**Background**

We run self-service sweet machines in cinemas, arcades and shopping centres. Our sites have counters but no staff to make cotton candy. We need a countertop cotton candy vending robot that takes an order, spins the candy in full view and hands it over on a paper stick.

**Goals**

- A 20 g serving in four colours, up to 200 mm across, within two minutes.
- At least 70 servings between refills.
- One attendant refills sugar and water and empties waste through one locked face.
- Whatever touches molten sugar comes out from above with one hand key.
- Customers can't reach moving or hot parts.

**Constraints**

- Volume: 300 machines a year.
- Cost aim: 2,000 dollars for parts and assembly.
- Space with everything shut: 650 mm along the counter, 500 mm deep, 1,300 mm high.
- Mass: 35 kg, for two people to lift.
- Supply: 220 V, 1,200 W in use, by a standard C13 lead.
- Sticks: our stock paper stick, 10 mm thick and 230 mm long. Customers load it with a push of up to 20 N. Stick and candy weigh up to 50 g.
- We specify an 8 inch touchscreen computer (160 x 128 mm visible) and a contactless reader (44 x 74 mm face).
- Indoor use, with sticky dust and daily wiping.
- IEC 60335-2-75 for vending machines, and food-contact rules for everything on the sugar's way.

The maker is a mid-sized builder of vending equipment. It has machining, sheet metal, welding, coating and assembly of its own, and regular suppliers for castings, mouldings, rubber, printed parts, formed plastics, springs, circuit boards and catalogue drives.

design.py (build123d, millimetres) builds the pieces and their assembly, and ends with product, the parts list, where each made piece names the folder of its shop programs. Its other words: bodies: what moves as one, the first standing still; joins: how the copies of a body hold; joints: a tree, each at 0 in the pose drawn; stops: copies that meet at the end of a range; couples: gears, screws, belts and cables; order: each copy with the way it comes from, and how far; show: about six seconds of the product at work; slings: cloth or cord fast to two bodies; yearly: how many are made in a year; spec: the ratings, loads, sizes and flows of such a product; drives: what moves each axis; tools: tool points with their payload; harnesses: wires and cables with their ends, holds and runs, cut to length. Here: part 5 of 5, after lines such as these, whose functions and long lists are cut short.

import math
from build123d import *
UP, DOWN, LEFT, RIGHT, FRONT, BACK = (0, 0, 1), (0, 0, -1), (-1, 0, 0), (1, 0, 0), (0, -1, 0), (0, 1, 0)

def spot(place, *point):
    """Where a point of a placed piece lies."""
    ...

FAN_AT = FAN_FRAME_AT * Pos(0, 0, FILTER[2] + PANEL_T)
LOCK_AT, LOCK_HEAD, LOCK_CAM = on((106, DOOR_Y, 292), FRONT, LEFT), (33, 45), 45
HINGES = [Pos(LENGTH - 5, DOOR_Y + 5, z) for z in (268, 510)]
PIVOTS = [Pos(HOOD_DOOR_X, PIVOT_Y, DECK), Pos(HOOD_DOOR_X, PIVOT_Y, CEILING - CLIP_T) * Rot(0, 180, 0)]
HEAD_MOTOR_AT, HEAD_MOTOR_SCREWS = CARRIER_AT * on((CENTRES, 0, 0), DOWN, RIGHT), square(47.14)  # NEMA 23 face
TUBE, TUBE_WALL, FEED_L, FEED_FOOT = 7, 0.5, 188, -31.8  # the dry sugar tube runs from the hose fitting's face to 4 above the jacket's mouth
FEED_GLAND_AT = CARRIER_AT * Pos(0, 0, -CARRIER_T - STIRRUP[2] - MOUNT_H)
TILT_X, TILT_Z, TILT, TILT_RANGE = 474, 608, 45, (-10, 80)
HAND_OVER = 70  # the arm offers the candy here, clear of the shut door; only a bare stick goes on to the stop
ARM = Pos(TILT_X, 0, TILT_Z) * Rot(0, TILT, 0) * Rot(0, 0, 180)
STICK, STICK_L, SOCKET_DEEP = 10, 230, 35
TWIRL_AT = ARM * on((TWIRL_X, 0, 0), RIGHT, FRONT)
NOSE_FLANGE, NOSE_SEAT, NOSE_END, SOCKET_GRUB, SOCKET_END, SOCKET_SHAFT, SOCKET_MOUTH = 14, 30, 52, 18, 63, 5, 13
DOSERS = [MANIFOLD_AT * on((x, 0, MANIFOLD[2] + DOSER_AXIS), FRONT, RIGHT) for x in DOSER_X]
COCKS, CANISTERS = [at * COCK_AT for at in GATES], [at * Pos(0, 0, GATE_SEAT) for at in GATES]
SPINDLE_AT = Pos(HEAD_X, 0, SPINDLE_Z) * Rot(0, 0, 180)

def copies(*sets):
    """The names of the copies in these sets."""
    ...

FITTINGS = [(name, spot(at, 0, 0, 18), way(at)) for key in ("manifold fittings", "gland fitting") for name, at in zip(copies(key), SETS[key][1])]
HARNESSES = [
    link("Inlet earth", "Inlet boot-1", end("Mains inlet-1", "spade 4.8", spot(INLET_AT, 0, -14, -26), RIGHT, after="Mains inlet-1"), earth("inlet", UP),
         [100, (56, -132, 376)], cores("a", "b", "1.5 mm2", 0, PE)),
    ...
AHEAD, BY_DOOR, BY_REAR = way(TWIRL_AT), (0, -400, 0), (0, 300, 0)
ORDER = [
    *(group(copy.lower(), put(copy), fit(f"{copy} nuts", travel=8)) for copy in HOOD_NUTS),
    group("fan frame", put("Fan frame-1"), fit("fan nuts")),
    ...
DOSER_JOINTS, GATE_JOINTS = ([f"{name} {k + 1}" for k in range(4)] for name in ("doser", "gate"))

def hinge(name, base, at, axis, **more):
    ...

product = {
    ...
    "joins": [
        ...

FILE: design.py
        ["Fascia face-1", "Fascia rim-1", "glue"], ["Door magnet-1", "Service door-1", "glue"], ["Arm bumper-1", "Deck-1", "glue"], ["Door pad-1", "End wall-1", "glue"],
        ["Handle-1", "End wall-1", "snap"], ["Handle-2", "Shell-1", "snap"], ["Mains inlet-1", "Inlet plate-1", "snap"],
        ["Funnel grommet-1", "Carrier-1", "snap"], *([grommet, "Deck-1", "snap"] for grommet in copies("grommets")),
        ["Air filter-1", "Fan frame-1", "rests"], ["Water tank-1", "Bottle cradle-1", "rests"], ["Waste bottle-1", "Bottle cradle-2", "rests"],
        ["Strike-1", "Hood door-1", "clamp"], ["Funnel-1", "Funnel grommet-1", "press"], ["Funnel cuff-1", "Funnel-1", "press"],
        *([f"Gate body-{k}", f"Canister-{k}", "weld"] for k in range(1, 5)),  # socket fused
        *([f"Gate body-{k}", f"Doser body-{k}", "rests"] for k in range(1, 5)),  # its spigot stands in the doser's O-ring, and the bar keeps it there
        *([f"Canister cap-{k}", f"Canister-{k}", "snap"] for k in range(1, 5)),
        *([f"Head bearing inner-{k}", "Spindle-1", "press"] for k in (1, 2)), *([f"Twirl bearing inner-{k}", "Stick socket-1", "press"] for k in (1, 2)),
        ["Tilt bearing inner-1", "Drive stub-1", "glue"], ["Tilt bearing inner-2", "Idle stub-1", "glue"],  # medium-strength retaining compound
        *([f"Tilt {part}-{k}", f"Trunnion bracket-{k}", "press"] for part in ("seal", "bearing outer") for k in (1, 2)), ["Twirl seal-1", "Twirl nose-1", "press"],
    ],
    "joints": [
        hinge("tilt", "cabinet", ARM.position, BACK, range=[limit - TILT for limit in TILT_RANGE]),
        hinge("twirl", "tilt", TWIRL_AT.position, AHEAD),
        hinge("head", "cabinet", SPINDLE_AT.position, UP),
        hinge("head motor", "cabinet", HEAD_MOTOR_AT.position, UP),
        *(hinge(name, "cabinet", at.position, BACK) for name, at in zip(DOSER_JOINTS, DOSERS)),
        *(hinge(name, "cabinet", COCKS[k].position, BACK, holds_by=[copies("gate seals")[2 * k], f"Gate body-{k + 1}"]) for k, name in enumerate(GATE_JOINTS)),
        hinge("fan", "cabinet", FAN_AT.position, RIGHT),
        hinge("service door", "cabinet", HINGES[0].position, UP, range=[0, 100], after={"lock": 90}),
        hinge("lock", "service door", LOCK_AT.position, FRONT, range=[0, 90], holds_by=["Lock plug-1", "Lock barrel-1"]),
        hinge("hood door", "cabinet", PIVOTS[0].position, DOWN, range=[0, 110]),  # the pivots' own stops keep it off the side pane
    ],
    "stops": [{"joint": "hood door", "at": 0, "between": ["Strike-1", "Hood catch-1"]}, {"joint": "service door", "at": 0, "between": ["Service door-1", "Door pad-1"]},
              {"joint": "tilt", "at": TILT_RANGE[1] - TILT, "between": ["Index disc-1", "Stop sleeve-1"]}],
    "slings": [["Door stay-1", "cabinet", "service door"]],
    "couples": [{"follows": "head motor", "drive": "head", "between": ["Motor pulley-1", "Spindle pulley-1"], "belt": "Belt-1"}],
    "drives": [
        {"joint": "tilt", "by": ["Tilt motor-1", "Tilt motor shaft-1"], "rated": 1.9, "peak": 3, "speed": 90},  # half of 0.42 N m, x 10 x 0.9; the shaft is the gearbox's
        {"joint": "twirl", "by": ["Twirl motor-1", "Twirl motor shaft-1"], "rated": 0.09, "peak": 0.18, "speed": 2400},
        {"joint": "head", "by": ["Head motor-1", "Head motor shaft-1"], "rated": 0.29, "peak": 0.4, "speed": 24000},
        *({"joint": name, "by": [f"Doser motor-{k + 1}", f"Doser motor shaft-{k + 1}"], "rated": 0.5, "peak": 1.8, "speed": 360} for k, name in enumerate(DOSER_JOINTS)),
        {"joint": "fan", "by": ["Fan-1", "Fan rotor-1"], "rated": 0.008, "peak": 0.012, "speed": 13800},
    ],
    "tools": [{"on": "Stick socket-1", "at": spot(TWIRL_AT, 0, 0, SOCKET_END - SOCKET_DEEP + STICK_L), "payload_kg": 0.05}],
    "harnesses": HARNESSES,
    "order": ORDER,
    "show": [
        {"move": {"tilt": -43, "twirl": 180, "head": 720, "fan": 720, "doser 1": 360}, "seconds": 1.2},
        {"move": {"tilt": -33, "twirl": 900, "head": 2160, "fan": 1800, "doser 2": 360}, "seconds": 1, "steady": True},
        {"move": {"tilt": -40, "twirl": 1620, "head": 3600, "fan": 2880, "doser 3": 360}, "seconds": 1, "steady": True},
        {"move": {"tilt": -22, "twirl": 2340, "head": 5040, "fan": 3960, "doser 4": 360}, "seconds": 1, "steady": True},
        {"move": {"tilt": HAND_OVER - TILT, "twirl": 2520, "head": 5400, "fan": 4680}, "seconds": 1.1},
        {"move": {"hood door": 90}, "seconds": 0.9},
    ],
    "spec": {"grams": 35000, "size": [535, 465, None], "volts": 220, "watts": 1200, "hot": {"Head cup-1": 186, "Bladed target-1": 200, "Induction generator-1": 60},
             "flows": [{"of": "air", "bar": 0.2, "in": FITTINGS[0][1] - FITTINGS[0][2] * 3, "out": FITTINGS[1][1] - FITTINGS[1][2] * 3, "bore": 5},
                       {"of": "air", "bar": 0.2, "in": FITTINGS[2][1] - FITTINGS[2][2] * 3, "out": spot(FEED_GLAND_AT, 0, 0, FEED_FOOT + FEED_L - 3), "bore": 5}],
             "loads": [{"on": "Stick socket-1", "newtons": 20, "way": -AHEAD}]},
}
